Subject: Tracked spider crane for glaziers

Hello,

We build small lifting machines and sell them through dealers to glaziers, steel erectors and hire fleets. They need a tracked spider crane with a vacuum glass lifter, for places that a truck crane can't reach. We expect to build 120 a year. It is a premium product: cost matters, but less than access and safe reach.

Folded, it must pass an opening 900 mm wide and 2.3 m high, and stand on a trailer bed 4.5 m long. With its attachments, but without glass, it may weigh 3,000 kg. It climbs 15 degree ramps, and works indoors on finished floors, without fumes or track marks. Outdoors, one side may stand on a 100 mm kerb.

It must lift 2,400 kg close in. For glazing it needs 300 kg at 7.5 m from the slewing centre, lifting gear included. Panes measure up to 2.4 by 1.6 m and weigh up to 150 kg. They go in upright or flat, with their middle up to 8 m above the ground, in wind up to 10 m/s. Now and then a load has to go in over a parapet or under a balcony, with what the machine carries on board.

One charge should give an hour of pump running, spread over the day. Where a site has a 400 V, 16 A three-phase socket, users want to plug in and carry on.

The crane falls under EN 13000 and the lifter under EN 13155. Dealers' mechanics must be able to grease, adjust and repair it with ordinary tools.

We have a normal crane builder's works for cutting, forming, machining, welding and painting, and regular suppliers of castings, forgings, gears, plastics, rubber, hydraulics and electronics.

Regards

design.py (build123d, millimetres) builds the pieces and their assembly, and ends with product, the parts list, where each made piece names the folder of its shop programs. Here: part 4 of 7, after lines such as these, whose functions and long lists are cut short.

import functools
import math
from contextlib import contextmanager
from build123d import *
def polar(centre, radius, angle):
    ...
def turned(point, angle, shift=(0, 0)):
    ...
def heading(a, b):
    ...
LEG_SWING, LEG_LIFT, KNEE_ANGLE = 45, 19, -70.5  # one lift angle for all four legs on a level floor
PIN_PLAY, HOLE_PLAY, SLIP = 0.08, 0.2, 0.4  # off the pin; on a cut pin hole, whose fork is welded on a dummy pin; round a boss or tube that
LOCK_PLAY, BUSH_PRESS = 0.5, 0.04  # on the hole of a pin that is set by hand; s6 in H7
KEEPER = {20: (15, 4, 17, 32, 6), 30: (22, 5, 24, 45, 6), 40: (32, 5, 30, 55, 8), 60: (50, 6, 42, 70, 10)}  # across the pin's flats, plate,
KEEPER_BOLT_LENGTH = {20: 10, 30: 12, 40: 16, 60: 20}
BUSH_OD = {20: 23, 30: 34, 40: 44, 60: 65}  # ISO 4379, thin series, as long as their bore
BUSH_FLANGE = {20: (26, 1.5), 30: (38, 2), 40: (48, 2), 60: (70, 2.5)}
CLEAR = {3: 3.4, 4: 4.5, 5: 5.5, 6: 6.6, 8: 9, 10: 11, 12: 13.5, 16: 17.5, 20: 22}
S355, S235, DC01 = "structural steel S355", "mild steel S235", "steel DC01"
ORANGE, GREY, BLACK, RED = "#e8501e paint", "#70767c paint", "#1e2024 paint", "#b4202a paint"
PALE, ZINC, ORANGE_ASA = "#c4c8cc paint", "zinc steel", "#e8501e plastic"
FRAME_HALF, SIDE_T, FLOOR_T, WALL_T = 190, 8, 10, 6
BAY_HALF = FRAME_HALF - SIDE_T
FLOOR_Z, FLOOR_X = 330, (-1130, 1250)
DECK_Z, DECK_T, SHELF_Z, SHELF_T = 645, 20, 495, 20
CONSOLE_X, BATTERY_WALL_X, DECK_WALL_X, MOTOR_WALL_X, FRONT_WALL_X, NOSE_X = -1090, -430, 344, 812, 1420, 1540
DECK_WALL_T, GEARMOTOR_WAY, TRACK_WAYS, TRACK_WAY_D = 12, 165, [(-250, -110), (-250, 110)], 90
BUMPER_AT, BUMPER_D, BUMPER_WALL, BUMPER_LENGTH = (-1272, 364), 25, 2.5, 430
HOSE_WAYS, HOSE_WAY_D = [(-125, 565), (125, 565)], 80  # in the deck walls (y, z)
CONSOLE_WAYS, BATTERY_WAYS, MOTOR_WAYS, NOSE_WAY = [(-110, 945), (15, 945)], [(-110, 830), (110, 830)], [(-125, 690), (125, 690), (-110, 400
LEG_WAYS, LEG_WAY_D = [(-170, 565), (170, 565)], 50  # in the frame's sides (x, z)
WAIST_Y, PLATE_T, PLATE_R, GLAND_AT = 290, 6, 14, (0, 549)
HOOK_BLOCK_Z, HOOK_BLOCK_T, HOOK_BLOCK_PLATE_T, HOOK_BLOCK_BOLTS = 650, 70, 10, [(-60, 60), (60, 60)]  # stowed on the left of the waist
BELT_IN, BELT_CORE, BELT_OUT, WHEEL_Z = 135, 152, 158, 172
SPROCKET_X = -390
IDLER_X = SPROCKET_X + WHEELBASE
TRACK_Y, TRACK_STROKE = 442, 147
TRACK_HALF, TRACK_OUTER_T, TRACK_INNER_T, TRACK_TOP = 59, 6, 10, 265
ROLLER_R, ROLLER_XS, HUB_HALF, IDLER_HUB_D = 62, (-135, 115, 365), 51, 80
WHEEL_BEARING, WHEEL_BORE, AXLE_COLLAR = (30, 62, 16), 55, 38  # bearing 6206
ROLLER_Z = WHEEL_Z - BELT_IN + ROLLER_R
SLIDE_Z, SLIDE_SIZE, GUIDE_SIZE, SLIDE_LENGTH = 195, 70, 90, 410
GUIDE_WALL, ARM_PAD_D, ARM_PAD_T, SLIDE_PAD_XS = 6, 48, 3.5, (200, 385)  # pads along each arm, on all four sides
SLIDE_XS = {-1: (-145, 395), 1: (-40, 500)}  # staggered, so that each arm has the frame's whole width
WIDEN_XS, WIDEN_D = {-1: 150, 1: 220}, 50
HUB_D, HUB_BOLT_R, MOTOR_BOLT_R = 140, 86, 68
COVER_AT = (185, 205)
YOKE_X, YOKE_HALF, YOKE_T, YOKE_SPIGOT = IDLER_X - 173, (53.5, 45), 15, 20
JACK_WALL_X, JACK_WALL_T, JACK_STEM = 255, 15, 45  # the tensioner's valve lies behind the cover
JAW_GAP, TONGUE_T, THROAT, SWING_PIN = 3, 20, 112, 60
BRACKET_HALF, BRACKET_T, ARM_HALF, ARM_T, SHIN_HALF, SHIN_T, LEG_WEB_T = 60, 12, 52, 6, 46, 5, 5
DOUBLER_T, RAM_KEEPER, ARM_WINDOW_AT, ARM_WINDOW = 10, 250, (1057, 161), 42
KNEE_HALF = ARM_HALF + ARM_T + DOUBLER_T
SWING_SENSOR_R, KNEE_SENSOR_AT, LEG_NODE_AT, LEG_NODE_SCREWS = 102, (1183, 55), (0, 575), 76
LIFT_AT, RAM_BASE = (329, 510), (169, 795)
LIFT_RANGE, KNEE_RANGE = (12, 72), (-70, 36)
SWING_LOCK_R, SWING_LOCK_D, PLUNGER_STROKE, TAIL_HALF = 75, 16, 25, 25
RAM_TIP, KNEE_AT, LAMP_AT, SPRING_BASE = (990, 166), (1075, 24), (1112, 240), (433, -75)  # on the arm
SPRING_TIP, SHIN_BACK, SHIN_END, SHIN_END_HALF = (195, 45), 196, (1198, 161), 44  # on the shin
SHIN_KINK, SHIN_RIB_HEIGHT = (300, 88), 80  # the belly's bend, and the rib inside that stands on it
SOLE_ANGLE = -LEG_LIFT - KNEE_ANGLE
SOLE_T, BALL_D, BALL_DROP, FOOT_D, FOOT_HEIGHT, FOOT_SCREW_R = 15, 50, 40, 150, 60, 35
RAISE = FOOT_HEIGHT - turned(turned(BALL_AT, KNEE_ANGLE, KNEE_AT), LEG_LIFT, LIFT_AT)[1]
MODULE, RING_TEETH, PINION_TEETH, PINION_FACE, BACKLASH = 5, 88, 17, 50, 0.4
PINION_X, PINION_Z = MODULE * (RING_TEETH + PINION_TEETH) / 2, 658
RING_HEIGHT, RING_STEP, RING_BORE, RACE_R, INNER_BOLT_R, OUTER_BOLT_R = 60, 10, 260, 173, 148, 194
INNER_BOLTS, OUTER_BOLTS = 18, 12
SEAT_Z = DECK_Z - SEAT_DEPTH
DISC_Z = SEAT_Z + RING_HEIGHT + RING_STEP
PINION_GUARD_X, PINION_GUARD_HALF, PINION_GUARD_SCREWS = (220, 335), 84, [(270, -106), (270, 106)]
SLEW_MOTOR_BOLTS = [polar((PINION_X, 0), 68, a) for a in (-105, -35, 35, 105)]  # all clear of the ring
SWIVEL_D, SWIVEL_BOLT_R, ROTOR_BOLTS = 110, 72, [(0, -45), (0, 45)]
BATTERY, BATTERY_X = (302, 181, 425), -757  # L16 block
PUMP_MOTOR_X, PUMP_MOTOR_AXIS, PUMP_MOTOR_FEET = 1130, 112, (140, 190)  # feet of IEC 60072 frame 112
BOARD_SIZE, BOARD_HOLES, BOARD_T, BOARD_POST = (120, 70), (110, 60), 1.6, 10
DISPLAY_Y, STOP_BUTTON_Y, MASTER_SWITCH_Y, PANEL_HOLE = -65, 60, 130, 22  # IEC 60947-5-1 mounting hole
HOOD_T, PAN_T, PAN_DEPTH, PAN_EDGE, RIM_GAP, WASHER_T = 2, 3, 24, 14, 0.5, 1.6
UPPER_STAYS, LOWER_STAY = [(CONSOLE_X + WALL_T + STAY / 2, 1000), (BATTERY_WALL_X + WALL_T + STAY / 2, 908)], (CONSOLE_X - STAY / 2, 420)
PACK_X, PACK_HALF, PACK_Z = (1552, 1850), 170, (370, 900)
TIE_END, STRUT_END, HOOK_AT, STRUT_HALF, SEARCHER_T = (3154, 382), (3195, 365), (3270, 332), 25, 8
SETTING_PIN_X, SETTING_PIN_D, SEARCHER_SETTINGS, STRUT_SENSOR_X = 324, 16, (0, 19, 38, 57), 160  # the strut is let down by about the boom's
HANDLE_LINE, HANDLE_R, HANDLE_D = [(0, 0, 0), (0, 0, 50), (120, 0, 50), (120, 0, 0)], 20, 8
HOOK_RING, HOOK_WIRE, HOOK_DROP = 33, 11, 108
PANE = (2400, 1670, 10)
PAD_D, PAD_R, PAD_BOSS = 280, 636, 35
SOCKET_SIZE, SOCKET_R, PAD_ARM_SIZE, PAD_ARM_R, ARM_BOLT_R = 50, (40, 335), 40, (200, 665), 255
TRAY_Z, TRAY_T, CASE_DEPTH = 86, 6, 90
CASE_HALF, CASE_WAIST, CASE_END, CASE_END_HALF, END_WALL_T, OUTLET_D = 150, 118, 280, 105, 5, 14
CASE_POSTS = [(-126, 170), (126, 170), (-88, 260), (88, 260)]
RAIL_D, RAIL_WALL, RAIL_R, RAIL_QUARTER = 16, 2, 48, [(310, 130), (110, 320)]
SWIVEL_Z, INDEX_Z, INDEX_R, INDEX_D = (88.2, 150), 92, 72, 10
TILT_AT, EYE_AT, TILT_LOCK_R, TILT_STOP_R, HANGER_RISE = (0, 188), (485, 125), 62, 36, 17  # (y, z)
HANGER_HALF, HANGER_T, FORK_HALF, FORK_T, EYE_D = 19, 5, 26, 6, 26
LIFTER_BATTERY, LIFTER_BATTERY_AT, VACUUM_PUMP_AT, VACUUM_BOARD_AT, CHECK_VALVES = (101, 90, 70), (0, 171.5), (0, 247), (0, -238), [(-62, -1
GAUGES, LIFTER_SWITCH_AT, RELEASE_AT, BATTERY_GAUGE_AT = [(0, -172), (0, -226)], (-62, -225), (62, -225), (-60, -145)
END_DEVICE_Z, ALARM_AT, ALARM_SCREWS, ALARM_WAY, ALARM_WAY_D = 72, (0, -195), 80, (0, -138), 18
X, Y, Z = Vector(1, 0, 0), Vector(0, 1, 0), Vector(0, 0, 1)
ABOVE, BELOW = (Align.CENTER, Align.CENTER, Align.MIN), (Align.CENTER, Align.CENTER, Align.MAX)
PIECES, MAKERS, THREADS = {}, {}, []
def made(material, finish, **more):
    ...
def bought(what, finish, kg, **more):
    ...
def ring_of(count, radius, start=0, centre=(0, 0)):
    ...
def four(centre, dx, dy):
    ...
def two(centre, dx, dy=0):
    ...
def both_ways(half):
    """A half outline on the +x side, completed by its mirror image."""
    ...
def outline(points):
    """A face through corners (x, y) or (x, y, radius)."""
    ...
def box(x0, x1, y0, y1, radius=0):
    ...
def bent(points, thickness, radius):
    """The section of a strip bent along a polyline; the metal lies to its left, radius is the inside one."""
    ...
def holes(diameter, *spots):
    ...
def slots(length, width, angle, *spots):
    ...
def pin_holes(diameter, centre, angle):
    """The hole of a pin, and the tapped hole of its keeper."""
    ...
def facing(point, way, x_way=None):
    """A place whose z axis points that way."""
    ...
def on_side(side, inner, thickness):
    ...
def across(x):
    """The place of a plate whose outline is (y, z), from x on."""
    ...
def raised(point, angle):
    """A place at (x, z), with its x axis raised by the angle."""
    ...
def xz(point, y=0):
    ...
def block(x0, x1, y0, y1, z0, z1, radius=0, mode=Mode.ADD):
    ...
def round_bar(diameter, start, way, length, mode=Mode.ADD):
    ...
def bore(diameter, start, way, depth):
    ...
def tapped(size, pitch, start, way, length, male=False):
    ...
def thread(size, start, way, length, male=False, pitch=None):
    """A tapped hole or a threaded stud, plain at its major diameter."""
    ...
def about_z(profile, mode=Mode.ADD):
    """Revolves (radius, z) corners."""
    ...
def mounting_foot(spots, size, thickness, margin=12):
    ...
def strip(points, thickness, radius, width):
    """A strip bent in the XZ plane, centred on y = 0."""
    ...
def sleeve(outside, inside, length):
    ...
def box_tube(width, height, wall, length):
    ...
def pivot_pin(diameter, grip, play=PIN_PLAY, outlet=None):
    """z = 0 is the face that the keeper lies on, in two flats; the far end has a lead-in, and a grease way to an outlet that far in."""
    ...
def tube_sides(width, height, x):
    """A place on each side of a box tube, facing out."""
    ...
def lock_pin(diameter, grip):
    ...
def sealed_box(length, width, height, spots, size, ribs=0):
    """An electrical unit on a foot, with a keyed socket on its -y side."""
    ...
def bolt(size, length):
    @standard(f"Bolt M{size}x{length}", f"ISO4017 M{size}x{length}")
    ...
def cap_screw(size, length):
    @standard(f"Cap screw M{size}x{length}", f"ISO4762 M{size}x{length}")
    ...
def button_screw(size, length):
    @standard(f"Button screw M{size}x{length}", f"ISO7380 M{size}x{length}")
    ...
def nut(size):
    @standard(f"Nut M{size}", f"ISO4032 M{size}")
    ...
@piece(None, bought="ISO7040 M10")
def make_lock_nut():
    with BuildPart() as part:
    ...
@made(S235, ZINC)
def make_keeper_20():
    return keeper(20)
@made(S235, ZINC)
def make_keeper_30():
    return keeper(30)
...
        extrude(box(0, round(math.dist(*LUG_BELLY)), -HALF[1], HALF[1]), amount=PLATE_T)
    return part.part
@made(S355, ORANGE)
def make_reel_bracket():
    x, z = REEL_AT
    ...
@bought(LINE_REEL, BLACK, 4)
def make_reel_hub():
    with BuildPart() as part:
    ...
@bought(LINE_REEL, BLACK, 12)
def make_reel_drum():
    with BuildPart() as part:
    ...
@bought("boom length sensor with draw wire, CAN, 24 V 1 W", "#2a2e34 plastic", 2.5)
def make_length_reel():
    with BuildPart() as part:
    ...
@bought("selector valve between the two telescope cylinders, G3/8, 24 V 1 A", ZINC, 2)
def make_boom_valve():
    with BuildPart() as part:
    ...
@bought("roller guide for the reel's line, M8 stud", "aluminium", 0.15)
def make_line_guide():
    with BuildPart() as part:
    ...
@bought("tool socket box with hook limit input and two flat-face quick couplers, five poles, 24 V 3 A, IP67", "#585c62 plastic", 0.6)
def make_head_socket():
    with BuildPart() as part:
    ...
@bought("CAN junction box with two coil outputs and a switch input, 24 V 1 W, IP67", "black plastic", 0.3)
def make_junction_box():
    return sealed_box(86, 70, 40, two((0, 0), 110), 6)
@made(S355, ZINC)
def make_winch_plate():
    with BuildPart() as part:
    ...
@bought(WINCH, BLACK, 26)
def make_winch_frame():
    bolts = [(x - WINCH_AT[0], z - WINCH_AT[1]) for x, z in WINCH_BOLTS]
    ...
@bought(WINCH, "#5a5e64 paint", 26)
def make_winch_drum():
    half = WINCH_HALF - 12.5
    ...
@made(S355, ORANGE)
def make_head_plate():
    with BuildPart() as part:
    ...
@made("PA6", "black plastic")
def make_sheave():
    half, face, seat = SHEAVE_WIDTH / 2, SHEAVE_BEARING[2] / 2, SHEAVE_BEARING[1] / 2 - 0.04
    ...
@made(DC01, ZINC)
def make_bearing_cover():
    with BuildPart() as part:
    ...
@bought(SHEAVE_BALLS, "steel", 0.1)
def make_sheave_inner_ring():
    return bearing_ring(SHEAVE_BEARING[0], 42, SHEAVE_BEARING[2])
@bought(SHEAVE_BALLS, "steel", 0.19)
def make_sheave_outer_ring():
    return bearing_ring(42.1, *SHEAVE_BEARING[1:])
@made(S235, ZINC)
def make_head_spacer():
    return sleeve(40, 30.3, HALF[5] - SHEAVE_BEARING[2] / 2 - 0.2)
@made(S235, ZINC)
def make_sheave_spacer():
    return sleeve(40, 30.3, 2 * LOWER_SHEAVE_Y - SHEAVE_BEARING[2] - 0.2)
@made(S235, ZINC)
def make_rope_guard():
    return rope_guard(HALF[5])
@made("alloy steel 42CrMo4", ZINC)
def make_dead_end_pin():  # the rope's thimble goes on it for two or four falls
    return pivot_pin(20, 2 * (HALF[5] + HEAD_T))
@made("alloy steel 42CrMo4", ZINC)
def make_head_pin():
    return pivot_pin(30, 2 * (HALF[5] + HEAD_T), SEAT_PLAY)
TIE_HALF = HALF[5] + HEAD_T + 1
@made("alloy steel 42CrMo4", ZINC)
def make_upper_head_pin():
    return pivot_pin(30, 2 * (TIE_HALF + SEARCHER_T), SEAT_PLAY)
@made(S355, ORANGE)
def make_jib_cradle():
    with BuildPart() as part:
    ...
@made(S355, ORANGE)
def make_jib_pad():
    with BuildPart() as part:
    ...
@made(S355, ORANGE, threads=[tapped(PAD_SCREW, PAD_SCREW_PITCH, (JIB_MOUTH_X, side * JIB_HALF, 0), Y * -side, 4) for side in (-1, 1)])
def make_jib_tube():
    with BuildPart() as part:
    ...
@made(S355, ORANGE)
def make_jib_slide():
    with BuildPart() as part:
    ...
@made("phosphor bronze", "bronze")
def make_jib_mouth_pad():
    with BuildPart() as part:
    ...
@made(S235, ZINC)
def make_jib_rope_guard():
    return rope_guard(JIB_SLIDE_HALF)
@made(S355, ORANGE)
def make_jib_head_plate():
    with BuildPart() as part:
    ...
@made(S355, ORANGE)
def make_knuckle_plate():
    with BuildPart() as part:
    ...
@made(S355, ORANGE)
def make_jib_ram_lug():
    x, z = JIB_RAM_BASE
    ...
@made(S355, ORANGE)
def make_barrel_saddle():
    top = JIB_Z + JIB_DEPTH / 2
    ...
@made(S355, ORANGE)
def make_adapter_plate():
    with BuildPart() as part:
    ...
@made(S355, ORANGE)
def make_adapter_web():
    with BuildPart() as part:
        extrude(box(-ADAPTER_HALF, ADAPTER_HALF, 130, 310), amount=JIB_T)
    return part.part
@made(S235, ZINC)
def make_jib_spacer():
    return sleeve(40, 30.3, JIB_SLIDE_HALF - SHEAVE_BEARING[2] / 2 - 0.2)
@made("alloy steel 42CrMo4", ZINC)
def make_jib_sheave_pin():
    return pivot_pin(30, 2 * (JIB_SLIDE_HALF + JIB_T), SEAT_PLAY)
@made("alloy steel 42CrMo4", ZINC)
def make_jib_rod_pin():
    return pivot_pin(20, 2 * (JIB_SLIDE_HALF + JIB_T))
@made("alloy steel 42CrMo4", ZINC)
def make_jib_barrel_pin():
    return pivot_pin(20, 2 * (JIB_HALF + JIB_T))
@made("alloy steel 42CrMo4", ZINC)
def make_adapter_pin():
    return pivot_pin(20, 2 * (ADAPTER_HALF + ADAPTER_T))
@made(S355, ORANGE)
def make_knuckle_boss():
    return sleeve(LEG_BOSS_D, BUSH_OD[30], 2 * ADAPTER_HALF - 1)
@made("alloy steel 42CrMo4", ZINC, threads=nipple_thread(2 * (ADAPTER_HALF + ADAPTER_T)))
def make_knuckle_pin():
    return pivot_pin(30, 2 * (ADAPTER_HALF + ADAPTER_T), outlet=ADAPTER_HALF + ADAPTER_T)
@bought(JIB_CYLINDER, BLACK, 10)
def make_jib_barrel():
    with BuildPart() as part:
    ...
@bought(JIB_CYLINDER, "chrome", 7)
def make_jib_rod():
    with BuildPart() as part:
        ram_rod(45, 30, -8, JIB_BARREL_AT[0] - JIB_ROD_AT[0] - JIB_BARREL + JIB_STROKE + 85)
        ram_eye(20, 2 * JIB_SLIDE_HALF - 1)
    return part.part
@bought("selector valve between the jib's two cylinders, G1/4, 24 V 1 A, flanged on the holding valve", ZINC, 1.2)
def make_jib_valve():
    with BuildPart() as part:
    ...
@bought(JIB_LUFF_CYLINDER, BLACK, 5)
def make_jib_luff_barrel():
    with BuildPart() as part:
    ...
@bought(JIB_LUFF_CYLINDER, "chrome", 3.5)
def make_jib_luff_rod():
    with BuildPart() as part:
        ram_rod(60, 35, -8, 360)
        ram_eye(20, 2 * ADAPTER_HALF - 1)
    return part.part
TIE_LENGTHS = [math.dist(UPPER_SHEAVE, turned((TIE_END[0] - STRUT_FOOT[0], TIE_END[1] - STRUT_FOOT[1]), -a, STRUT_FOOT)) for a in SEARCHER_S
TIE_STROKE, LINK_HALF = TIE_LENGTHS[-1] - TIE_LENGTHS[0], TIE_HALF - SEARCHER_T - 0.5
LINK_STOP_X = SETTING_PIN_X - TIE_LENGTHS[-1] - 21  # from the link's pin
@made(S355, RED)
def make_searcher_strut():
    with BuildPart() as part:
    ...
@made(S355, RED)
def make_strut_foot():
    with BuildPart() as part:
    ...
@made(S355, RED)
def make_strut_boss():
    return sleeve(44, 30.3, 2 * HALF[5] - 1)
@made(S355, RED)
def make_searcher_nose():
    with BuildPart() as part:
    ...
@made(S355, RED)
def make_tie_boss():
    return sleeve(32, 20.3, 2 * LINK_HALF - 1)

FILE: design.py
@made(S355, RED)
def make_searcher_tie():
    end = SETTING_PIN_X + 22
    with BuildPart() as part:
        with BuildSketch():
            add(outline([(-30, -30, 29), (15, -30, 30), (75, -20, 50), (end, -20, 19), (end, 20, 19), (75, 20, 50), (15, 30, 30), (-30, 30, 29)]))
            pin_holes(30, (0, 0), 0)
            holes(SETTING_PIN_D + LOCK_PLAY, (SETTING_PIN_X, 0))
            slots(TIE_STROKE + 10.1, 10 + SLIP, 0, (TIE_LENGTHS[0] + LINK_STOP_X + TIE_STROKE / 2, 0))  # a screw in it ends the link's travel
        extrude(amount=SEARCHER_T)
    return part.part


@made(S355, RED)
def make_tie_link():  # it slides between the tie's bars, with a hole for each setting
    with BuildPart() as part:
        with BuildSketch():
            add(outline([(LINK_STOP_X - 11, -19.5, 18), (10, -19.5, 20), (43, -9, 9), (43, 9, 9), (10, 19.5, 20), (LINK_STOP_X - 11, 19.5, 18)]))
            pin_holes(20, (0, 0), 0)
            holes(SETTING_PIN_D + LOCK_PLAY, *[(SETTING_PIN_X - length, 0) for length in TIE_LENGTHS])
            holes(8, (LINK_STOP_X, 0))
        extrude(amount=SEARCHER_T)
    return part.part


@made(S355, RED)
def make_link_bridge():
    with BuildPart() as part:
        extrude(box(-180, -140, -LINK_HALF, LINK_HALF), amount=PLATE_T)
    return part.part


@bought("ball lock pin 16 x 150", ZINC, 0.3)
def make_setting_pin():
    return lock_pin(SETTING_PIN_D, 2 * (TIE_HALF + SEARCHER_T) + 4)


@made(S355, RED)
def make_tie_bridge():
    with BuildPart() as part:
        extrude(box(140, 280, -TIE_HALF - SEARCHER_T / 2, TIE_HALF + SEARCHER_T / 2), amount=PLATE_T)
    return part.part


@made(S235, RED)
def make_searcher_handle():
    with BuildPart() as part:
        with BuildLine() as path:
            FilletPolyline(*HANDLE_LINE, radius=HANDLE_R)
        with BuildSketch():
            Circle(HANDLE_D / 2)
        sweep(path=path.wire())
    return part.part


@made("alloy steel 42CrMo4", ZINC)
def make_tie_pin():
    return pivot_pin(20, 2 * (LINK_HALF + SEARCHER_T))


@made("alloy steel 42CrMo4", ZINC)
def make_hook_pin():
    return pivot_pin(20, 2 * (STRUT_HALF + SEARCHER_T))


SWIVEL_HOOK = "self-locking swivel hook, grade 80, 2 t"


@bought(SWIVEL_HOOK, "#7c1820 paint", 0.7)
def make_hook_swivel():
    with BuildPart() as part:
        about_z([(0, -14), (23, -14), (23, -60, 4), (9.6, -60), (9.6, -48), (14.2, -48), (14.2, -37), (0, -37)])
        round_bar(48, (0, 1.2 - STRUT_HALF, -0.55), Y, 2 * STRUT_HALF - 2.4)
        bore(21.2, (0, -STRUT_HALF, -0.55), Y, 2 * STRUT_HALF)
    return part.part


@bought(SWIVEL_HOOK, "#7c1820 paint", 0.9)
def make_hook():
    with BuildPart() as part:
        about_z([(0, -38.5), (13.5, -38.5), (13.5, -48), (9, -48), (9, HOOK_RING - HOOK_DROP), (0, HOOK_RING - HOOK_DROP)])
        with Locations(Pos(0, 0, -HOOK_DROP) * Rot(90, 0, 0)):
            Torus(HOOK_RING, HOOK_WIRE)
    return part.part


@bought("hook block 2.5 t, with two sheaves for 7 mm rope, self-locking swivel hook and two holes to stow it by", "#7c1820 paint", 11)
def make_hook_block():  # z = 0 is the cheek that lies on its plate
    with BuildPart() as part:
        for z in (0, HOOK_BLOCK_T - 12):
            block(-75, 75, -100, 75, z, z + 12, 12)
        for z in (14, 37):
            round_bar(140, (0, 0, z), Z, 19)
        round_bar(40, (0, 0, 6), Z, HOOK_BLOCK_T - 12)
        block(-25, 25, -98, -76, 6, HOOK_BLOCK_T - 6)
        round_bar(26, (0, -90, HOOK_BLOCK_T / 2), -Y, 50)
        with Locations((0, -168, HOOK_BLOCK_T / 2)):
            Torus(HOOK_RING, HOOK_WIRE)
        for p in HOOK_BLOCK_BOLTS:
            bore(CLEAR[12], (*p, 0), Z, HOOK_BLOCK_T)
    return part.part


# ================================================================ vacuum lifter
LIFTER_ORANGE, CASE_TOP, CASE_WALL = "#f07020 paint", TRAY_Z + CASE_DEPTH, CASE_WAIST + END_WALL_T
CASE_LINE = [(CASE_HALF, CASE_WALL), (CASE_END_HALF, CASE_END), (-CASE_END_HALF, CASE_END), (-CASE_HALF, CASE_WALL)]
ARM_Z = TRAY_Z - TRAY_T - SOCKET_SIZE / 2
STRAP_SCREWS = two(LIFTER_BATTERY_AT, LIFTER_BATTERY[0] + 40)


def case_posts(end):
    return [(end * x, end * y) for x, y in CASE_POSTS]


@made(S355, LIFTER_ORANGE)
def make_lifter_tray():
    with BuildPart() as part:
        with BuildSketch():
            add(outline(both_ways([(CASE_END_HALF + 5, -CASE_END - 6, 10), (CASE_HALF + 6, -CASE_WALL, 20), (CASE_HALF + 6, CASE_WALL, 20), (CASE_END_HALF + 5, CASE_END + 6, 10)])))
            holes(46 + SLIP, (0, 0))
            holes(INDEX_D + LOCK_PLAY, *ring_of(4, INDEX_R))
            holes(6, *case_posts(1), *case_posts(-1), *STRAP_SCREWS, *two(VACUUM_PUMP_AT, 136), *[p for at in CHECK_VALVES for p in two(at, 66)], *two(ALARM_AT, ALARM_SCREWS))
            holes(ALARM_WAY_D, ALARM_WAY)
            holes(3, *four(VACUUM_BOARD_AT, *BOARD_HOLES))
        extrude(amount=TRAY_T)
    return part.part


@made(S355, LIFTER_ORANGE)
def make_arm_socket():
    with BuildPart() as part:
        add(box_tube(SOCKET_SIZE, SOCKET_SIZE, 4, SOCKET_R[1] - SOCKET_R[0]))
        bore(CLEAR[10], (ARM_BOLT_R - SOCKET_R[0], 0, -SOCKET_SIZE / 2), Z, SOCKET_SIZE)
    return part.part


@made(S355, ZINC)
def make_pad_arm():
    with BuildPart() as part:
        add(box_tube(PAD_ARM_SIZE, PAD_ARM_SIZE, 3, PAD_ARM_R[1] - PAD_ARM_R[0]))
        for r in (ARM_BOLT_R, PAD_R):
            bore(CLEAR[10], (r - PAD_ARM_R[0], 0, -PAD_ARM_SIZE / 2), Z, PAD_ARM_SIZE)
    return part.part


@made(S235, LIFTER_ORANGE)
def make_reservoir():
    return box_tube(50, CASE_DEPTH, 3, 2 * CASE_WAIST)


RESERVOIR_PORTS = two((0, 66), 2 * CASE_HALF - 72)


@bought("push-in fitting for hose 6, M10 x 1, with sealing ring", "brass", 0.012)
def make_hose_fitting():
    with BuildPart() as part:
        with BuildSketch():
            RegularPolygon(6.5, 6, major_radius=False)
        extrude(amount=14)
        thread(10, (0, 0, 0), -Z, END_WALL_T + 1, male=True, pitch=1)
        bore(4, (0, 0, -END_WALL_T - 1), Z, 30)
        bore(6, (0, 0, 2), Z, 12)
    return part.part


@made(S235, LIFTER_ORANGE, threads=[tapped(10, 1, (*p, 0), Z, END_WALL_T) for p in RESERVOIR_PORTS])
def make_case_end_wall():
    with BuildPart() as part:
        with BuildSketch():
            add(box(-CASE_HALF, CASE_HALF, 0, CASE_DEPTH))
            holes(10, *RESERVOIR_PORTS)
            holes(26, *two((0, 22), 164))
        extrude(amount=END_WALL_T)
    return part.part


def case_outlet(side):
    """Where a pad's hose leaves the slanted wall, facing out."""
    a, b = Vector(side * CASE_HALF, CASE_WALL + 14, 24), Vector(side * CASE_END_HALF, CASE_END, 24)
    return facing(a + (b - a) * 0.6, (b - a).cross(Z) * side)


@made(DC01, LIFTER_ORANGE)
def make_case_wall():
    line = [(CASE_HALF, CASE_WALL), (CASE_HALF, CASE_WALL + 14), *CASE_LINE[1:3], (-CASE_HALF, CASE_WALL + 14), (-CASE_HALF, CASE_WALL)]
    with BuildPart() as part:
        extrude(bent(line, HOOD_T, 4), amount=CASE_DEPTH)
        with Locations(case_outlet(-1), case_outlet(1)):
            Cylinder(OUTLET_D / 2, HOOD_T, align=BELOW, mode=Mode.SUBTRACT)
        bore(PANEL_HOLE + 0.5, (0, CASE_END, END_DEVICE_Z), -Y, HOOD_T)  # the enable button in the upper case, the charging socket in the lower
    return part.part


def case_cover(devices):
    with BuildPart() as part:
        with BuildSketch():
            add(outline(both_ways([(CASE_HALF, CASE_WAIST, 4), (CASE_HALF, CASE_WALL + 14, 4), (CASE_END_HALF, CASE_END, 6)])))
            holes(CLEAR[6], *CASE_POSTS)
            if devices:
                holes(PANEL_HOLE + 0.5, *[(-x, -y) for x, y in devices])
        extrude(amount=HOOD_T)
    return part.part


@made("aluminium 5052-H32", "aluminium")
def make_upper_case_cover():
    return case_cover([])


@made("aluminium 5052-H32", "aluminium")
def make_gauge_panel():
    return case_cover([*GAUGES, LIFTER_SWITCH_AT, RELEASE_AT, BATTERY_GAUGE_AT])


RAIL_GAP = 1
RAIL_LINE = [(RAIL_GAP / 2, -RAIL_QUARTER[1][1]), *both_ways([*[(x, -y) for x, y in reversed(RAIL_QUARTER)], *RAIL_QUARTER]), (-RAIL_GAP / 2, -RAIL_QUARTER[1][1])]


@made(S235, LIFTER_ORANGE)
def make_guard_rail():
    with BuildPart() as part:
        with BuildLine() as path:
            FilletPolyline(*RAIL_LINE, radius=RAIL_R)
        with BuildSketch(Plane.YZ.shift_origin((0, RAIL_LINE[0][1], 0)).offset(RAIL_GAP / 2)):
            Circle(RAIL_D / 2)
            holes(RAIL_D - 2 * RAIL_WALL, (0, 0))
        sweep(path=path.wire())
    return part.part


SPINDLE_TOP = SWIVEL_Z[1] + BUSH_FLANGE[30][1] + 0.3


@made(S355, LIFTER_ORANGE)
def make_spindle():
    r, under = (30 - PIN_PLAY) / 2, TRAY_Z - TRAY_T
    with BuildPart() as part:
        about_z([(0, under - 14), (33, under - 14), (33, under), (23, under), (23, TRAY_Z), (r, TRAY_Z), (r, SPINDLE_TOP - 1), (r - 1, SPINDLE_TOP), (0, SPINDLE_TOP)])
        bore(12, (0, 0, SPINDLE_TOP), -Z, 26)
        bore(10.2, (0, 0, SPINDLE_TOP), -Z, 32)
    return part.part


@made(S355, "#8c8c88 paint")
def make_swivel_boss():
    return sleeve(50, BUSH_OD[30], SWIVEL_Z[1] - SWIVEL_Z[0])


@made(S355, "#8c8c88 paint")
def make_index_plate():
    with BuildPart() as part:
        with BuildSketch():
            add(outline(both_ways([(16, -INDEX_R - 16, 14), (42, -38, 15), (42, 50, 8)])))
            holes(50 + SLIP, (0, 0))
            holes(INDEX_D + LOCK_PLAY, (0, -INDEX_R))
        extrude(amount=8)
    return part.part


@made(S355, "#8c8c88 paint")
def make_fork_cheek():
    with BuildPart() as part:
        with BuildSketch():
            add(outline([(-30, INDEX_Z + 8), (42, INDEX_Z + 8), (84, 195, 30), (62, 252, 50), (-5, 274, 40), (-48, 258, 15), (-48, 170, 30)]))
            pin_holes(20, TILT_AT, 180)
            holes(INDEX_D + LOCK_PLAY, *[polar(TILT_AT, TILT_LOCK_R, HANGER_RISE + a) for a in (0, 90)])
            with Locations(TILT_AT):
                SlotArc(Edge.make_circle(TILT_STOP_R, start_angle=HANGER_RISE, end_angle=HANGER_RISE + 90), 10 + SLIP, mode=Mode.SUBTRACT)
        extrude(amount=FORK_T)
    return part.part


@made(S355, "#8c8c88 paint")
def make_hanger_side():
    with BuildPart() as part:
        with BuildSketch():
            add(outline([(-24, 164, 23), (15, 164, 20), (112, 200, 40), (337, 200, 25), (425, 103, 30), (509, 101, 23), (509, 149, 23), (445, 152, 20), (353, 240, 45), (105, 240, 60), (-24, 211, 23)]))
            holes(32 + SLIP, TILT_AT)
            holes(INDEX_D + LOCK_PLAY, polar(TILT_AT, TILT_LOCK_R, HANGER_RISE))
            holes(10 + HOLE_PLAY, polar(TILT_AT, TILT_STOP_R, HANGER_RISE))
            holes(CLEAR[16], EYE_AT)
        extrude(amount=HANGER_T)
    return part.part


@made(S355, "#8c8c88 paint")
def make_hanger_back():
    return strip([(115, 230), (348, 230), (420, 160)], 4, 8, 2 * HANGER_HALF)


@made(S355, "#8c8c88 paint")
def make_tilt_boss():
    return sleeve(32, 20.1, 2 * FORK_HALF - 1)


@made("alloy steel 42CrMo4", ZINC)
def make_tilt_pin():
    return pivot_pin(20, 2 * (FORK_HALF + FORK_T))


@made(S355, ZINC)
def make_eye_spacer():
    return sleeve(EYE_D, 16.5, 2 * HANGER_HALF)


@bought("ball lock pin 10 x 65", ZINC, 0.07)
def make_tilt_lock_pin():
    return lock_pin(INDEX_D, 2 * (FORK_HALF + FORK_T))


@bought("ball lock pin 10 x 20", ZINC, 0.05)
def make_index_pin():
    return lock_pin(INDEX_D, INDEX_Z + 8 - TRAY_Z + TRAY_T)


PAD_PORT = (-20, 62)


@bought("vacuum pad 280, NBR on an aluminium plate, M10, with filter and elbow", "black rubber", 1.6)
def make_vacuum_pad():
    with BuildPart() as part:
        about_z([(0, 0), (PAD_D / 2, 0), (PAD_D / 2, 4), (PAD_D / 2 - 12, 18, 6), (PAD_D / 2 - 26, 22), (36, 24), (30, PAD_BOSS), (0, PAD_BOSS)])
        round_bar(16, (*PAD_PORT, 20), Z, 26)
        for p in ring_of(3, 52, 30):
            round_bar(12, (*p, 20), Z, 8)
        thread(10, (0, 0, PAD_BOSS), -Z, 22)
    return part.part


BATTERY_POLES = [(LIFTER_BATTERY[0] / 2, y, LIFTER_BATTERY[2] - 12) for y in (-30, 30)]


@bought("sealed lead battery 12 V 5 Ah, 90 x 70 x 101", "black plastic", 1.6)
def make_lifter_battery():  # on its side
    with BuildPart() as part:
        Box(*LIFTER_BATTERY, align=ABOVE)
        for x, y, z in BATTERY_POLES:
            block(x, x + 6, y - 3, y + 3, z - 4, z + 4)
    return part.part


@made(DC01, ZINC)
def make_battery_nest():
    with BuildPart() as part:
        with BuildSketch():
            RectangleRounded(LIFTER_BATTERY[0] + 62, LIFTER_BATTERY[1] + 6, 4)
            Rectangle(LIFTER_BATTERY[0] + SLIP, LIFTER_BATTERY[1] + SLIP, mode=Mode.SUBTRACT)
            holes(CLEAR[6], *[(x, 0) for x, _ in STRAP_SCREWS])
        extrude(amount=HOOD_T)
    return part.part


@made(DC01, ZINC)
def make_battery_strap():
    half, height = LIFTER_BATTERY[0] / 2 + 2, LIFTER_BATTERY[2] - HOOD_T
    with BuildPart() as part:
        extrude(Plane.XZ * bent([(-half - 28, 0), (-half, 0), (-half, height), (half, height), (half, 0), (half + 28, 0)], HOOD_T, 2), amount=12, both=True)
        for x, _ in STRAP_SCREWS:
            bore(CLEAR[6], (x, 0, 0), Z, HOOD_T)
    return part.part


@bought("twin-head diaphragm vacuum pump 12 V 3 A, 30 l/min", "aluminium", 1.3)
def make_vacuum_pump():
    with BuildPart() as part:
        mounting_foot(two((0, 0), 136), 6, 4, 8)
        round_bar(48, (-30, 0, 28), X, 60)
        for x in (-56, 30):
            block(x, x + 26, -26, 26, 0, 66, 4)
    return part.part


@bought("check valve with a vacuum switch of two points, -0.65 bar for the pump and -0.6 bar for the alarm, and a 12 V 0.3 A release valve", "brass", 0.2)
def make_circuit_valve():
    return sealed_box(44, 30, 40, two((0, 0), 66), 6)


@bought("vacuum gauge 50, 0 to -1 bar, panel mounted", "#f0f0ec plastic", 0.1)
def make_vacuum_gauge():
    return panel_device([(25, 0), (25, 14, 2), (22, 14), (22, 12), (0, 12)])


@bought("rotary switch 12 V 6 A", "black plastic", 0.04)
def make_lifter_switch():
    return panel_device([(15, 0), (15, 8), (11, 10), (11, 18, 3), (0, 18)])


@bought("selector with spring return and guard ring, one make contact, 12 V 3 A", "black plastic", 0.05)
def make_release_switch():  # it does nothing unless the other hand holds the enable button, half a metre away (EN 13155)
    return panel_device([(19, 0), (19, 20), (16, 20), (16, 4), (8, 4), (8, 16, 3), (0, 16)])


@bought("battery gauge 12 V 0.2 W with low-charge lamp, panel mounted", "black plastic", 0.02)
def make_battery_gauge():
    return panel_device([(14, 0), (14, 4, 1), (0, 4)])


@bought("charging socket 12 V 5 A with cap, IP65", "black plastic", 0.03)
def make_charging_socket():
    return panel_device([(14, 0), (14, 6), (11, 6), (11, 12, 2), (0, 12)])


@bought("low-vacuum sounder 90 dB with its own 9 V battery and battery warning: either switch sets it off, release silences it, IP65", "black plastic", 0.15)
def make_vacuum_alarm():
    with BuildPart() as part:
        add(sealed_box(58, 44, 28, two((0, 0), ALARM_SCREWS), 6))
        bore(24, (0, 0, 28), -Z, 4)
    return part.part


@bought("laminated glass pane 2400 x 1670 x 10", "clear", 100, material="glass", prop=True)
def make_pane():
    with BuildPart() as part:
        Box(*PANE, align=BELOW)
    return part.part


# ================================================================ the assembly book: places, bodies, joins and order
PLACES, BODIES, JOINS, JOINTS, STOPS, LOOPS, COUPLES, SPRINGS, DRIVES, CABLES = {}, {"frame": []}, [], [], [], [], [], [], [], []
ORDER, CARRIERS = [[]], []
HERE = Location()


def spot(point):
    return [round(v, 3) for v in (CARRIERS[-1][1] * Pos(*point)).position]


def way_of(way, place=HERE):
    where = CARRIERS[-1][1] * place
    return [round(v, 9) for v in (where * Pos(*way)).position - where.position]


@contextmanager
def on(body, frame):
    """What is put inside belongs to that body, and is placed in that frame."""
    CARRIERS.append((body, frame))
    BODIES.setdefault(body, [])
    yield
    CARRIERS.pop()


@contextmanager
def aside(group, way, travel):
    """What is put inside is built on the bench, then brought in from that way."""
    ORDER.append([])
    yield
    steps = ORDER.pop()
    ORDER[-1] += [{"group": group, "steps": steps}, {"put": ["@" + group], "from": way_of(way), "travel": travel}]


def put(name, place=HERE, way=None, travel=None, body=None, along=False, **joins):
    """Places a copy. It comes in from way (its own +z if none is given), or along with the copy before."""
    PLACES.setdefault(name, []).append(CARRIERS[-1][1] * place)
    copy = f"{name}-{len(PLACES[name])}"
    BODIES.setdefault(body or CARRIERS[-1][0], []).append(copy)
    for kind, others in joins.items():
        JOINS.extend([copy, other, kind] for other in ([others] if isinstance(others, str) else others))
    if along:
        ORDER[-1][-1]["put"].append(copy)
    elif not ORDER[-1]:
        ORDER[-1].append({"put": [copy]})
    else:
        ORDER[-1].append({"put": [copy], "from": way_of(Z, place) if way is None else way_of(way), "travel": travel or size_of(name, Z if way is None else way, HERE if way is None else place) + 5})
    return copy


def by_path(*moves):
    """The last step's way in is these straight moves, counted from its place outward."""
    ORDER[-1][-1] = {"put": ORDER[-1][-1]["put"], "path": [way_of(move) for move in moves]}

@functools.cache
def bounds(name):
    return MAKERS[name]().bounding_box()


def size_of(name, way, place):
    own = (place.inverse() * Pos(*way)).position - place.inverse().position
    return round(sum(abs(a) * b for a, b in zip(own, bounds(name).size)))


def put_all(name, place, spots, height=0, **more):
    """Copies at several spots of one face, in one step."""
    return [put(name, place * Pos(*p, height), along=k > 0, **more) for k, p in enumerate(spots)]


def screwed(name, place, screw, spots, grip, **more):
    copy = put(name, place, **more)
    put_all(screw, place, spots, grip)
    return copy


def screw_cover(place, spots, height, length=12):
    """Wide washers spread the screws' load on a plastic cover."""
    put_all("Cover washer", place, spots, height)
    put_all(button_screw(6, length), place, spots, height + WASHER_T)


def line_hole(wall, hole, thickness, point, way):
    put(hose_bush(hole, thickness), facing(point, way), press=wall)


def keep_pin(name, diameter, place):
    """A pin, its keeper fork, the keeper's bolt, and a nipple if the pin has a grease way; the place's x points to the bolt."""
    _, plate, _, reach, size = KEEPER[diameter]
    pin = put(name, place)
    put(f"Keeper {diameter}", place, (place * Pos(1, 0, 0)).position - place.position, 1.5 * diameter)
    put(bolt(size, KEEPER_BOLT_LENGTH[diameter]), place * Pos(reach, 0, plate))
    for grease_way in PIECES[name].get("threads", []):
        put("Grease nipple", place * facing(grease_way["from"], -Z))
    return pin


def cross_pin(name, diameter, centre, angle, half, side=-1):
    return keep_pin(name, diameter, facing(xz(centre, side * half), Y * side, xz(polar((0, 0), 1, angle))))


def bush_both_ends(name, boss, centre, half):
    for side in (-1, 1):
        put(name, facing(xz(centre, side * half), Y * side), press=boss)


def joint(name, kind, moves, at, axis, span=None, **more):
    JOINTS.append({"name": name, "type": kind, "on": CARRIERS[-1][0], "moves": moves, "at": spot(at), "axis": way_of(axis), **({"range": list(span)} if span else {}), **more})


def drive(name, by, rated, peak, speed, **more):
    DRIVES.append({"joint": name, "by": list(by), "rated": rated, "peak": peak, "speed": speed, "brake": True, **more})


def strut(name, pieces, base, tip, tip_body, lengths, way, travel):
    """A cylinder between two pins: its barrel swings on this body, its rod closes the loop."""
    angle, length = heading(base, tip), math.dist(base, tip)
    barrel = put(pieces[0], raised(base, angle), way, travel, body=name + " barrel")
    rod = put(pieces[1], raised(tip, angle), body=name + " rod", along=True)
    joint(name + " swing", "hinge", name + " barrel", xz(base), -Y)
    with on(name + " barrel", CARRIERS[-1][1]):
        joint(name + " stroke", "slide", name + " rod", xz(tip), xz(polar((0, 0), 1, angle)), [round(v - length, 2) for v in lengths])
    LOOPS.append({"between": [name + " rod", tip_body], "at": spot(xz(tip)), "axis": way_of(Y)})
    return barrel, rod


def run(diameter, finish, *stretches):
    """A hose or cable through stretches of (body, frame, point, point, ...)."""
    stops = [(body, (frame * Pos(*p)).position) for body, frame, *points in stretches for p in points]
    through = []
    for k, (body, p) in enumerate(stops):
        way = sum(((b[1] - a[1]).normalized() / (b[1] - a[1]).length for a, b in zip(stops[max(k - 1, 0):k + 1], stops[max(k, 1):k + 2])), Vector())
        through.append([body, [round(v, 1) for v in p], [round(v, 3) for v in way.normalized()]])
    CABLES.append({"d": diameter, "finish": finish, "through": through})


def copies(name):
    return [MAKERS[name]().moved(place) for place in PLACES[name]]


BASE = Pos(0, 0, RAISE)


def swing_boss_place(x, y):
    """Turned so that its nipple faces the window in the lug wall."""
    return facing((x, y, SHELF_Z), Z, (math.copysign(1, x), -math.copysign(2, y), 0))


def weld_frame():
    floor = put("Frame floor", Pos(0, 0, FLOOR_Z - FLOOR_T))
    sides = [put("Frame side", on_side(s, BAY_HALF, SIDE_T), Y * s, 50, weld=floor) for s in (-1, 1)]
    for name, place in (("Deck wall", across(-DECK_WALL_X - DECK_WALL_T)), ("Deck wall", across(DECK_WALL_X)), ("Console wall", Pos(CONSOLE_X, 0, 0)), ("Battery wall", Pos(BATTERY_WALL_X, 0, 0)), ("Motor wall", across(MOTOR_WALL_X))):
        put(name, place, Z, 400, weld=[floor, *sides])
    for name, at, wall, way in (("Upper stay", UPPER_STAYS[0], "Console wall-1", X), ("Upper stay", UPPER_STAYS[1], "Battery wall-1", X), ("Lower stay", LOWER_STAY, "Console wall-1", Y)):
        put(name, facing(xz(at), Y, X), way, weld=wall)
    for x in (BATTERY_X - BATTERY[0] - 0.5 - WALL_T, BATTERY_X + BATTERY[0] + 0.5):
        put("Battery stop", Pos(0, 0, FLOOR_Z) * across(x), Z, 200, weld=floor)  # on its far side only
    put("Front wall", across(FRONT_WALL_X), Z, 400, weld=sides)
    put("Nose plate", across(NOSE_X), weld=sides)
    bumper = put("Bumper", facing(xz(BUMPER_AT), Y), weld=sides)
    for s in (-1, 1):
        put("Tube plug", facing(xz(BUMPER_AT, s * BUMPER_LENGTH / 2), Y * s), press=bumper)
    for x in (*SLIDE_XS[-1], *SLIDE_XS[1]):
        put("Guide tube", Pos(x, -FRAME_HALF - 6, SLIDE_Z) * Rot(0, 0, 90), -Y, weld=sides)
    walls = [*sides, "Deck wall-1", "Deck wall-2"]
    put("Cross tie", Pos(0, 0, SHELF_Z), Z, 750, weld=walls)
    deck = put("Deck", Pos(0, 0, DECK_Z - DECK_T), Z, 600, weld=walls)
    shelves = {s: put("Shelf", Pos(0, 0, SHELF_Z) * Rot(0, 0, 90 - 90 * s), Y * s, 50, weld=sides[s > 0]) for s in (-1, 1)}
    for (x, y), _, hand in swing_corners():
        side = round(math.copysign(1, y))
        put("Swing boss", swing_boss_place(x, y), weld=[deck, shelves[side]])
        put("Lug wall", facing((0, 0, (DECK_Z - DECK_T + SHELF_Z + SHELF_T) / 2), Z * hand, (math.copysign(1, x), 0, 0)), Y * side, 200, weld=[deck, shelves[side]])
    put("Block plate", on_side(1, WAIST_Y, HOOK_BLOCK_PLATE_T), Y, 120, weld=deck)
    put("Waist plate", on_side(-1, WAIST_Y, PLATE_T), -Y, 120, weld=deck)
    put("Cable gland", facing(xz(GLAND_AT, -WAIST_Y), Y))
    by_path(Y * 30, X * 130, Y * -180)
    for wall, way in (("Deck wall-1", -X), ("Deck wall-2", X)):
        for at in HOSE_WAYS:
            line_hole(wall, HOSE_WAY_D, DECK_WALL_T, (way.X * (DECK_WALL_X + DECK_WALL_T), *at), way)
    for wall, x, way, ways in (("Console wall-1", CONSOLE_X, -X, CONSOLE_WAYS), ("Battery wall-1", BATTERY_WALL_X + WALL_T, X, BATTERY_WAYS), ("Motor wall-1", MOTOR_WALL_X, -X, MOTOR_WAYS), ("Front wall-1", FRONT_WALL_X, -X, [NOSE_WAY])):
        for at in ways:
            line_hole(wall, HOSE_WAY_D, WALL_T, (x, *at), way)
    line_hole("Nose plate-1", HOSE_WAY_D, PACK_X[0] - NOSE_X, (NOSE_X, *NOSE_WAY), -X)
    for s, side in zip((-1, 1), sides):
        for at in LEG_WAYS:
            line_hole(side, LEG_WAY_D, SIDE_T, xz(at, s * BAY_HALF), Y * -s)
            by_path(Y * -s * BAY_HALF, X * -at[0], Z * 200)
    for boss, ((x, y), angle, _) in enumerate(swing_corners(), 1):
        put("Flanged bush 60", Pos(x, y, DECK_Z), press=f"Swing boss-{boss}")
        put("Flanged bush 60", facing((x, y, SHELF_Z), -Z), press=f"Swing boss-{boss}")
        put("Grease nipple", swing_boss_place(x, y) * facing(SWING_NIPPLE, -X), travel=80)
        put("Proximity switch", facing((*swing_sensor((x, y), angle), DECK_Z), -Z), Z)
        put("Switch nut", facing((*swing_sensor((x, y), angle), DECK_Z - DECK_T), -Z))
        by_path(Z * -50, X * math.copysign(10, x), Y * math.copysign(190, y))


def fit_bearings(wheel, body, place):
    """Two sealed bearings with the axle between them, and a spacer on each of its ends."""
    for side in (-1, 1):
        seat = place * facing((0, 0, side * (BEARING_SHOULDER + WHEEL_BEARING[2] / 2)), Z * side)
        put("Wheel outer ring", seat, travel=30, body=body, press=wheel)
        put("Wheel inner ring", seat, along=True)
        if side < 0:
            put("Wheel axle", place)
    for side in (-1, 1):
        put("Axle spacer", place * facing((0, 0, side * (HUB_HALF + 0.1)), Z * side))


def fit_slide_pads(tube, place, width, height, xs, pad="Slide pad"):
    for x in xs:
        for face in tube_sides(width, height, x):
            put(pad, place * face, press=tube)


def fit_track(name, side):
    """side: -1 on the right. The frame's y points the same way on both sides."""
    inward, middle = Y * -side, BASE * Pos(0, side * TRACK_Y, 0)
    inner_face = -side * (TRACK_HALF + TRACK_INNER_T)
    wheel = lambda x, z, depth=0: facing((x, -side * depth, z), inward, X)
    ram = Pos(WIDEN_XS[side], side * FRAME_HALF, SLIDE_Z) * Rot(0, 0, 90 * side)
    barrel = put("Widening barrel", ram, Y * side, 300)
    rod = put("Widening rod", ram * Pos(TRACK_Y - TRACK_HALF - TRACK_INNER_T - FRAME_HALF, 0, 0), body=name, along=True)
    put_all(cap_screw(8, 16), ram * across(8), two((0, 0), 0, 84))
    joint(name + " width", "slide", name, (WIDEN_XS[side], side * TRACK_Y, SLIDE_Z), Y * side, (-TRACK_STROKE, 0))
    drive(name + " width", (barrel, rod), 15000, 25000, 30)
    with on(name, middle):
        with aside(name, Y * side, 450):
            inner = put("Track inner plate", on_side(-side, TRACK_HALF, TRACK_INNER_T))
            for x in SLIDE_XS[side]:
                arm = Pos(x, inner_face, SLIDE_Z) * Rot(0, 0, -90 * side)
                fit_slide_pads(put("Slide arm", arm, inward, 50, weld=inner), arm, SLIDE_SIZE, SLIDE_SIZE, SLIDE_PAD_XS, "Slide arm pad")
            roof = put("Track roof", Pos(0, 0, TRACK_TOP - 8 - TRACK_OUTER_T), -inward, 50, weld=inner)
            wall = put("Jack wall", across(JACK_WALL_X - JACK_WALL_T), -inward, 130, weld=[inner, roof])
            put("Track outer plate", on_side(side, TRACK_HALF, TRACK_OUTER_T), -inward, 50, weld=[roof, wall])
            with aside(name + " drive", -X, 300):
                motor = put("Track motor", wheel(SPROCKET_X, WHEEL_Z))
                with on(name + " sprocket", middle):
                    hub = put("Track hub", wheel(SPROCKET_X, WHEEL_Z), along=True)
                    sprocket = put("Sprocket", facing((SPROCKET_X, -side * 10, WHEEL_Z), -inward, X), travel=110)
                    put_all(cap_screw(10, 35), facing((SPROCKET_X, side * 10, WHEEL_Z), -inward, X), ring_of(6, HUB_BOLT_R))
            by_path(inward * -40, X * -300)
            put_all(cap_screw(10, 25), wheel(SPROCKET_X, WHEEL_Z, TRACK_HALF + TRACK_INNER_T), ring_of(6, MOTOR_BOLT_R))
            joint(name + " sprocket", "hinge", name + " sprocket", (SPROCKET_X, 0, WHEEL_Z), Y)
            drive(name + " sprocket", (motor, hub), 1400, 1600, 77)
            put("Track tensioner", Pos(JACK_WALL_X, 0, WHEEL_Z), X, 520)
            put(nut(16), rear_face(JACK_WALL_X - JACK_WALL_T, (0, WHEEL_Z)))
            by_path(X * -JACK_STEM, Z * -150)
            put("Tension valve", rear_face(JACK_WALL_X - JACK_STEM, (0, WHEEL_Z)) * Rot(0, 0, 60 * side))
            by_path(X * -12, Z * -150)
            with aside(name + " idler", X, 400):
                with on(name + " idler", middle):
                    idler = put("Idler wheel", wheel(IDLER_X, WHEEL_Z, -10))
                    boss = put("Idler hub", wheel(IDLER_X, WHEEL_Z), weld=idler)
                fit_bearings(boss, name + " idler", wheel(IDLER_X, WHEEL_Z))
                with aside(name + " yoke", -X, 200):
                    back = put("Yoke back", across(YOKE_X))
                    for s in (-1, 1):
                        put("Yoke jaw", on_side(s, YOKE_HALF[0], LEG_WEB_T), Y * s, weld=back)
            joint(name + " idler", "hinge", name + " idler", (IDLER_X, 0, WHEEL_Z), Y)
            for k, x in enumerate(ROLLER_XS, 1):
                roller = f"{name} roller {k}"
                with aside(roller, -Z, 150):
                    fit_bearings(put("Track roller", wheel(x, ROLLER_Z), body=roller), roller, wheel(x, ROLLER_Z))
                joint(roller, "hinge", roller, (x, 0, ROLLER_Z), Y)
            axles = [(IDLER_X, WHEEL_Z), *[(x, ROLLER_Z) for x in ROLLER_XS]]
            for way, depth, length in ((inward, TRACK_INNER_T, 30), (-inward, TRACK_OUTER_T, 25)):
                for k, p in enumerate(axles):
                    put(bolt(12, length), facing(Vector(xz(p)) + way * (TRACK_HALF + depth), way), along=k > 0)
            belt = put("Track belt", Pos(SPROCKET_X, 0, WHEEL_Z))
            ORDER[-1][-1] = {"put": [belt], "in_place": "wound"}  # endless: it is levered over the slackened idler, which grease then pushes forward before its axle is clamped
            COUPLES.append({"follows": name + " idler", "drive": name + " sprocket", "ratio": 1, "between": [idler, sprocket], "belt": belt})
        put(cap_screw(12, 30), facing((WIDEN_XS[side], -side * TRACK_HALF, SLIDE_Z), -inward), travel=200)
        screwed("Track cover", facing(xz(COVER_AT, side * (TRACK_HALF + TRACK_OUTER_T)), -inward, X), button_screw(6, 8), two((0, 0), 156), HOOD_T)


LEGS = {}


def fit_leg(name, centre, angle, hand):
    """hand: the side of the leg that is outboard when it is folded, and carries keepers and lamp."""
    bracket = BASE * Pos(*centre, 0) * Rot(0, 0, angle)
    arm = bracket * raised(LIFT_AT, LEG_LIFT)
    shin = arm * raised(KNEE_AT, KNEE_ANGLE)
    sole = raised(SHIN_END, SOLE_ANGLE)
    foot = shin * sole * Pos(0, 0, -SOLE_T - BALL_DROP)
    LEGS[name] = bracket, arm, hand
    with on(name + " bracket", bracket):
        with aside(name + " bracket", X, 300):
            lower = put("Lower tongue", Pos(0, 0, JAWS[0] - TONGUE_T))
            web = put("Bracket web", across(THROAT + 10), Z, 50, weld=lower)
            upper = put("Upper tongue", Pos(0, 0, JAWS[1]), weld=web)
            for s in (-1, 1):
                put("Bracket side", on_side(s, BRACKET_HALF, BRACKET_T), Y * s, 50, weld=[lower, web, upper])
        mount("Leg node", front_face(THROAT + 10 + BRACKET_T, LEG_NODE_AT), 6, LEG_NODE_SCREWS, travel=270)
        keep_pin("Swing pin", SWING_PIN, Pos(0, 0, JAWS[1] + TONGUE_T))
        seat = Pos(-SWING_LOCK_R, 0, JAWS[1] + TONGUE_T)
        put("Plunger body", seat, travel=45)
        lock = put("Plunger pin", seat, body=name + " swing lock", along=True)
        joint(name + " swing lock", "slide", name + " swing lock", seat.position, Z, (0, PLUNGER_STROKE), holds_by="hand")  # let go, its own spring drives it home
    stops = put_all(cap_screw(12, 20), Pos(0, 0, DECK_Z), swing_stops(centre, angle, hand))
    joint(name + " swing", "hinge", name + " bracket", (*centre, DECK_Z), Z * hand, (-LEG_SWING, 0), after={name + " swing lock": PLUNGER_STROKE}, holds_by=[lock, "Deck-1"])
    STOPS.extend({"joint": name + " swing", "at": at, "between": [upper, stop]} for at, stop in zip((0, -LEG_SWING), stops))

    with on(name + " arm", arm), aside(name + " arm", X, 200):
        belly = put("Arm belly", Pos(0, 0, -37))
        put("Spring lug", Pos(*xz(SPRING_BASE)) * on_side(-hand, SHIN_HALF, LEG_WEB_T), -Z, 30, weld=belly)
        sides = [put("Arm side", on_side(s, ARM_HALF, ARM_T), Y * s, 50, weld=belly) for s in (-1, 1)]
        for s, plate in zip((-1, 1), sides):
            for doubler in ("Ram doubler", "Knee doubler"):  # their pin holes are lined up on dummy pins
                put(doubler, on_side(s, ARM_HALF + ARM_T, DOUBLER_T), Y * s, weld=plate)
        put("Arm back", HERE, Z, 100, weld=sides)
        bars = {at: put("Knee stop", facing(xz(centre), Y), Z, 300, weld=sides) for at, centre in knee_stops()}
        put("Knee cap", HERE, Z, 150, weld=sides)
        bush_both_ends("Bush 30", put("Arm boss", facing((0, 0.5 - BRACKET_HALF, 0), Y), weld=sides), (0, 0), BRACKET_HALF - 0.5)
        put("Leg lamp", facing(xz(LAMP_AT, hand * (ARM_HALF + ARM_T)), Y * hand))
        put("Proximity switch", facing(xz(KNEE_SENSOR_AT, -hand * (ARM_HALF + 1)), Y * -hand))  # the shin covers it in the bent setting alone
        put("Switch nut", facing(xz(KNEE_SENSOR_AT, -hand * (ARM_HALF + ARM_T)), Y * -hand), travel=35)
    with on(name + " bracket", bracket):
        cross_pin("Bracket pin", 30, LIFT_AT, 165, BRACKET_HALF + BRACKET_T, hand)
        joint(name + " lift", "hinge", name + " arm", xz(LIFT_AT), -Y, [a - LEG_LIFT for a in LIFT_RANGE])
        tip = turned(RAM_TIP, LEG_LIFT, LIFT_AT)
        with aside(name + " cylinder", Z, 400):
            ram = strut(name + " cylinder", ("Leg barrel", "Leg rod"), RAM_BASE, tip, name + " arm", LEG_RAM_SPAN, Z, 100)
            with on(name + " cylinder rod", bracket * raised(tip, heading(RAM_BASE, tip))):
                screwed("Rod guard", Pos(0, 0, GUARD_Z), button_screw(6, 12), GUARD_SCREWS, HOOD_T)
        ORDER[-1][-1]["from"] = way_of(xz(polar((0, 0), 1, 150)))
        cross_pin("Bracket pin", 30, RAM_BASE, 235, BRACKET_HALF + BRACKET_T, hand)
        drive(name + " lift", ram, 30000, 31000, 6)  # at 200 bar; the holding valve bears the rated 2,200 kg on the foot at 260 bar

    with on(name + " shin", shin), aside(name + " shin", X, 400):
        belly = put("Shin belly")
        plates = [put("Shin side", on_side(s, SHIN_HALF, SHIN_T), Y * s, 50, weld=belly) for s in (-1, 1)]
        put("Shin rib", raised(SHIN_KINK, heading(*SHIN_BELLY[1:])) * Pos(0, 0, LEG_WEB_T) * across(-DOUBLER_T / 2), Z, 100, weld=[belly, *plates])
        put("Shin back", HERE, Z, 100, weld=plates)
        put("Shin sole", sole * Rot(180, 0, 0), weld=plates)
        catch = put("Lock boss", facing(xz(LOCK_BOSS_AT, 0.5 - ARM_HALF), Y), weld=plates)
        bush_both_ends("Bush 30", put("Knee boss", facing((0, 0.5 - ARM_HALF, 0), Y), weld=plates), (0, 0), ARM_HALF - 0.5)
        with on(name + " shin", foot), aside(name + " foot", -Z, 60):
            put("Ball stud")
            with on(name + " foot", foot):
                put("Foot", HERE, -Z, 60)
                put("Foot ring", Pos(0, 0, FOOT_TOP))
                by_path(Z * 13, X * 130)
                put_all(button_screw(6, 16), Pos(0, 0, FOOT_TOP), ring_of(3, FOOT_SCREW_R), 4, travel=70)
            joint(name + " foot", "ball", name + " foot", (0, 0, 0), Z, (-12, 12), slack=True, after={name + " lift": 10})
    with on(name + " arm", arm):
        cross_pin("Knee pin", 30, RAM_TIP, RAM_KEEPER, KNEE_HALF, hand)
        cross_pin("Knee pin", 30, KNEE_AT, KNEE_KEEPER, KNEE_HALF, hand)
        hole = xz(KNEE_HOLES[0], hand * KNEE_HALF)
        lock = put("Knee lock pin", facing(hole, Y * hand), body=name + " knee lock")
        joint(name + " knee lock", "slide", name + " knee lock", hole, Y * hand, (0, 155), loose=True)
        joint(name + " knee", "hinge", name + " shin", xz(KNEE_AT), -Y, KNEE_RANGE, after={name + " lift": 26, name + " knee lock": 155}, holds_by=[lock, catch])
        STOPS.extend({"joint": name + " knee", "at": at, "between": [plates[0], bar]} for at, bar in bars.items())
        y = -hand * (SHIN_HALF - SPRING_EYE / 2)
        spring = put("Gas spring", Pos(0, y, 0) * raised(SPRING_BASE, heading(SPRING_BASE, SPRING_END)), -Z, 150)
        SPRINGS.append({"copy": spring, "from": [name + " arm", spot(xz(SPRING_BASE, y))], "to": [name + " shin", spot(xz(SPRING_END, y))]})
    for body, frame, eye in ((" arm", arm, SPRING_BASE), (" shin", shin, SPRING_TIP)):
        with on(name + body, frame):
            put("Shoulder screw", facing(xz(eye, -hand * SHIN_HALF), Y * hand))
            by_path(Y * hand * 45, Z * -120)
            put(nut(8), facing(xz(eye, -hand * (SHIN_HALF + SHIN_T)), Y * -hand), travel=15)


def mount(name, place, size, spread, grip=4, length=None, **more):
    """A unit on its two-hole foot."""
    return screwed(name, place, cap_screw(size, length or (10 if size == 6 else 16)), two((0, 0), spread), grip, **more)


def fit_pump(motor, place, way, travel):
    with aside(motor, way, travel):
        put(motor, place)
        screwed("Gear pump", place * facing((PUMP_FACE, 0, PUMP_MOTOR_AXIS), -X, Y), cap_screw(8, 30), four((0, 0), 71.5, 96), 14, travel=45)
    put_all(cap_screw(10, 20), place, four((0, 0), *PUMP_MOTOR_FEET), 10, travel=600)


def fit_board(name, place):
    put_all(spacer(3, BOARD_POST), place, four((0, 0), *BOARD_HOLES))
    return screwed(name, place * Pos(0, 0, BOARD_POST), cap_screw(3, 6), four((0, 0), *BOARD_HOLES), BOARD_T, travel=100)


def fit_device(name, place, panel):
    put(name, place)
    put("Panel nut", place * Pos(0, 0, -panel) * Rot(180, 0, 0), travel=30)


def rear_face(x, at):
    return facing((x, *at), -X, -Y)


def front_face(x, at):
    return facing((x, *at), X, Y)


def outer_face(side, half, at=(0, 0)):
    """A place on the right (-1) or left face of something, y up."""
    return facing(xz(at, side * half), Y * side, X * -side)


def seen_from(side, spots):
    return [(-side * x, z) for x, z in spots]


def fit_slew_drive():
    under = Pos(PINION_X, 0, DECK_Z - DECK_T)
    motor = put("Slew gearmotor", under, -Z, 600)
    shaft = put("Slew shaft", under, body="slew pinion", along=True)
    put_all(bolt(12, 40), Pos(0, 0, DECK_Z), SLEW_MOTOR_BOLTS)
    put("Rotary joint body", Pos(0, 0, SEAT_Z))
    with on("column", COLUMN):
        put("Rotary joint rotor", Pos(0, 0, SEAT_Z), along=True)
    put_all(bolt(8, 25), Pos(0, 0, SEAT_Z), ring_of(4, SWIVEL_BOLT_R, 45), 10)
    put("Inner slewing ring", Pos(0, 0, SEAT_Z))
    with on("column", COLUMN):
        ring = put("Geared slewing ring", Pos(0, 0, SEAT_Z), along=True)
    put_all(bolt(12, 80), Pos(0, 0, SEAT_Z), ring_of(INNER_BOLTS, INNER_BOLT_R, 10), RING_HEIGHT)
    with on("slew pinion", BASE * Pos(PINION_X, 0, PINION_Z)):
        pinion = put("Slew pinion")
        screwed("End washer", Pos(0, 0, PINION_FACE), bolt(12, 25), [(0, 0)], 5)
    put("Pinion guard", HERE, Z, 100)
    put_all(bolt(6, 12), Pos(0, 0, DECK_Z), PINION_GUARD_SCREWS, HOOD_T, travel=100)
    joint("slew", "hinge", "column", (0, 0, DISC_Z), Z, (-180, 180))
    joint("slew pinion", "hinge", "slew pinion", (PINION_X, 0, PINION_Z), Z)
    COUPLES.append({"follows": "slew pinion", "drive": "slew", "ratio": -RING_TEETH / PINION_TEETH, "between": [pinion, ring]})
    drive("slew", (motor, shaft), 5800, 6200, 9)
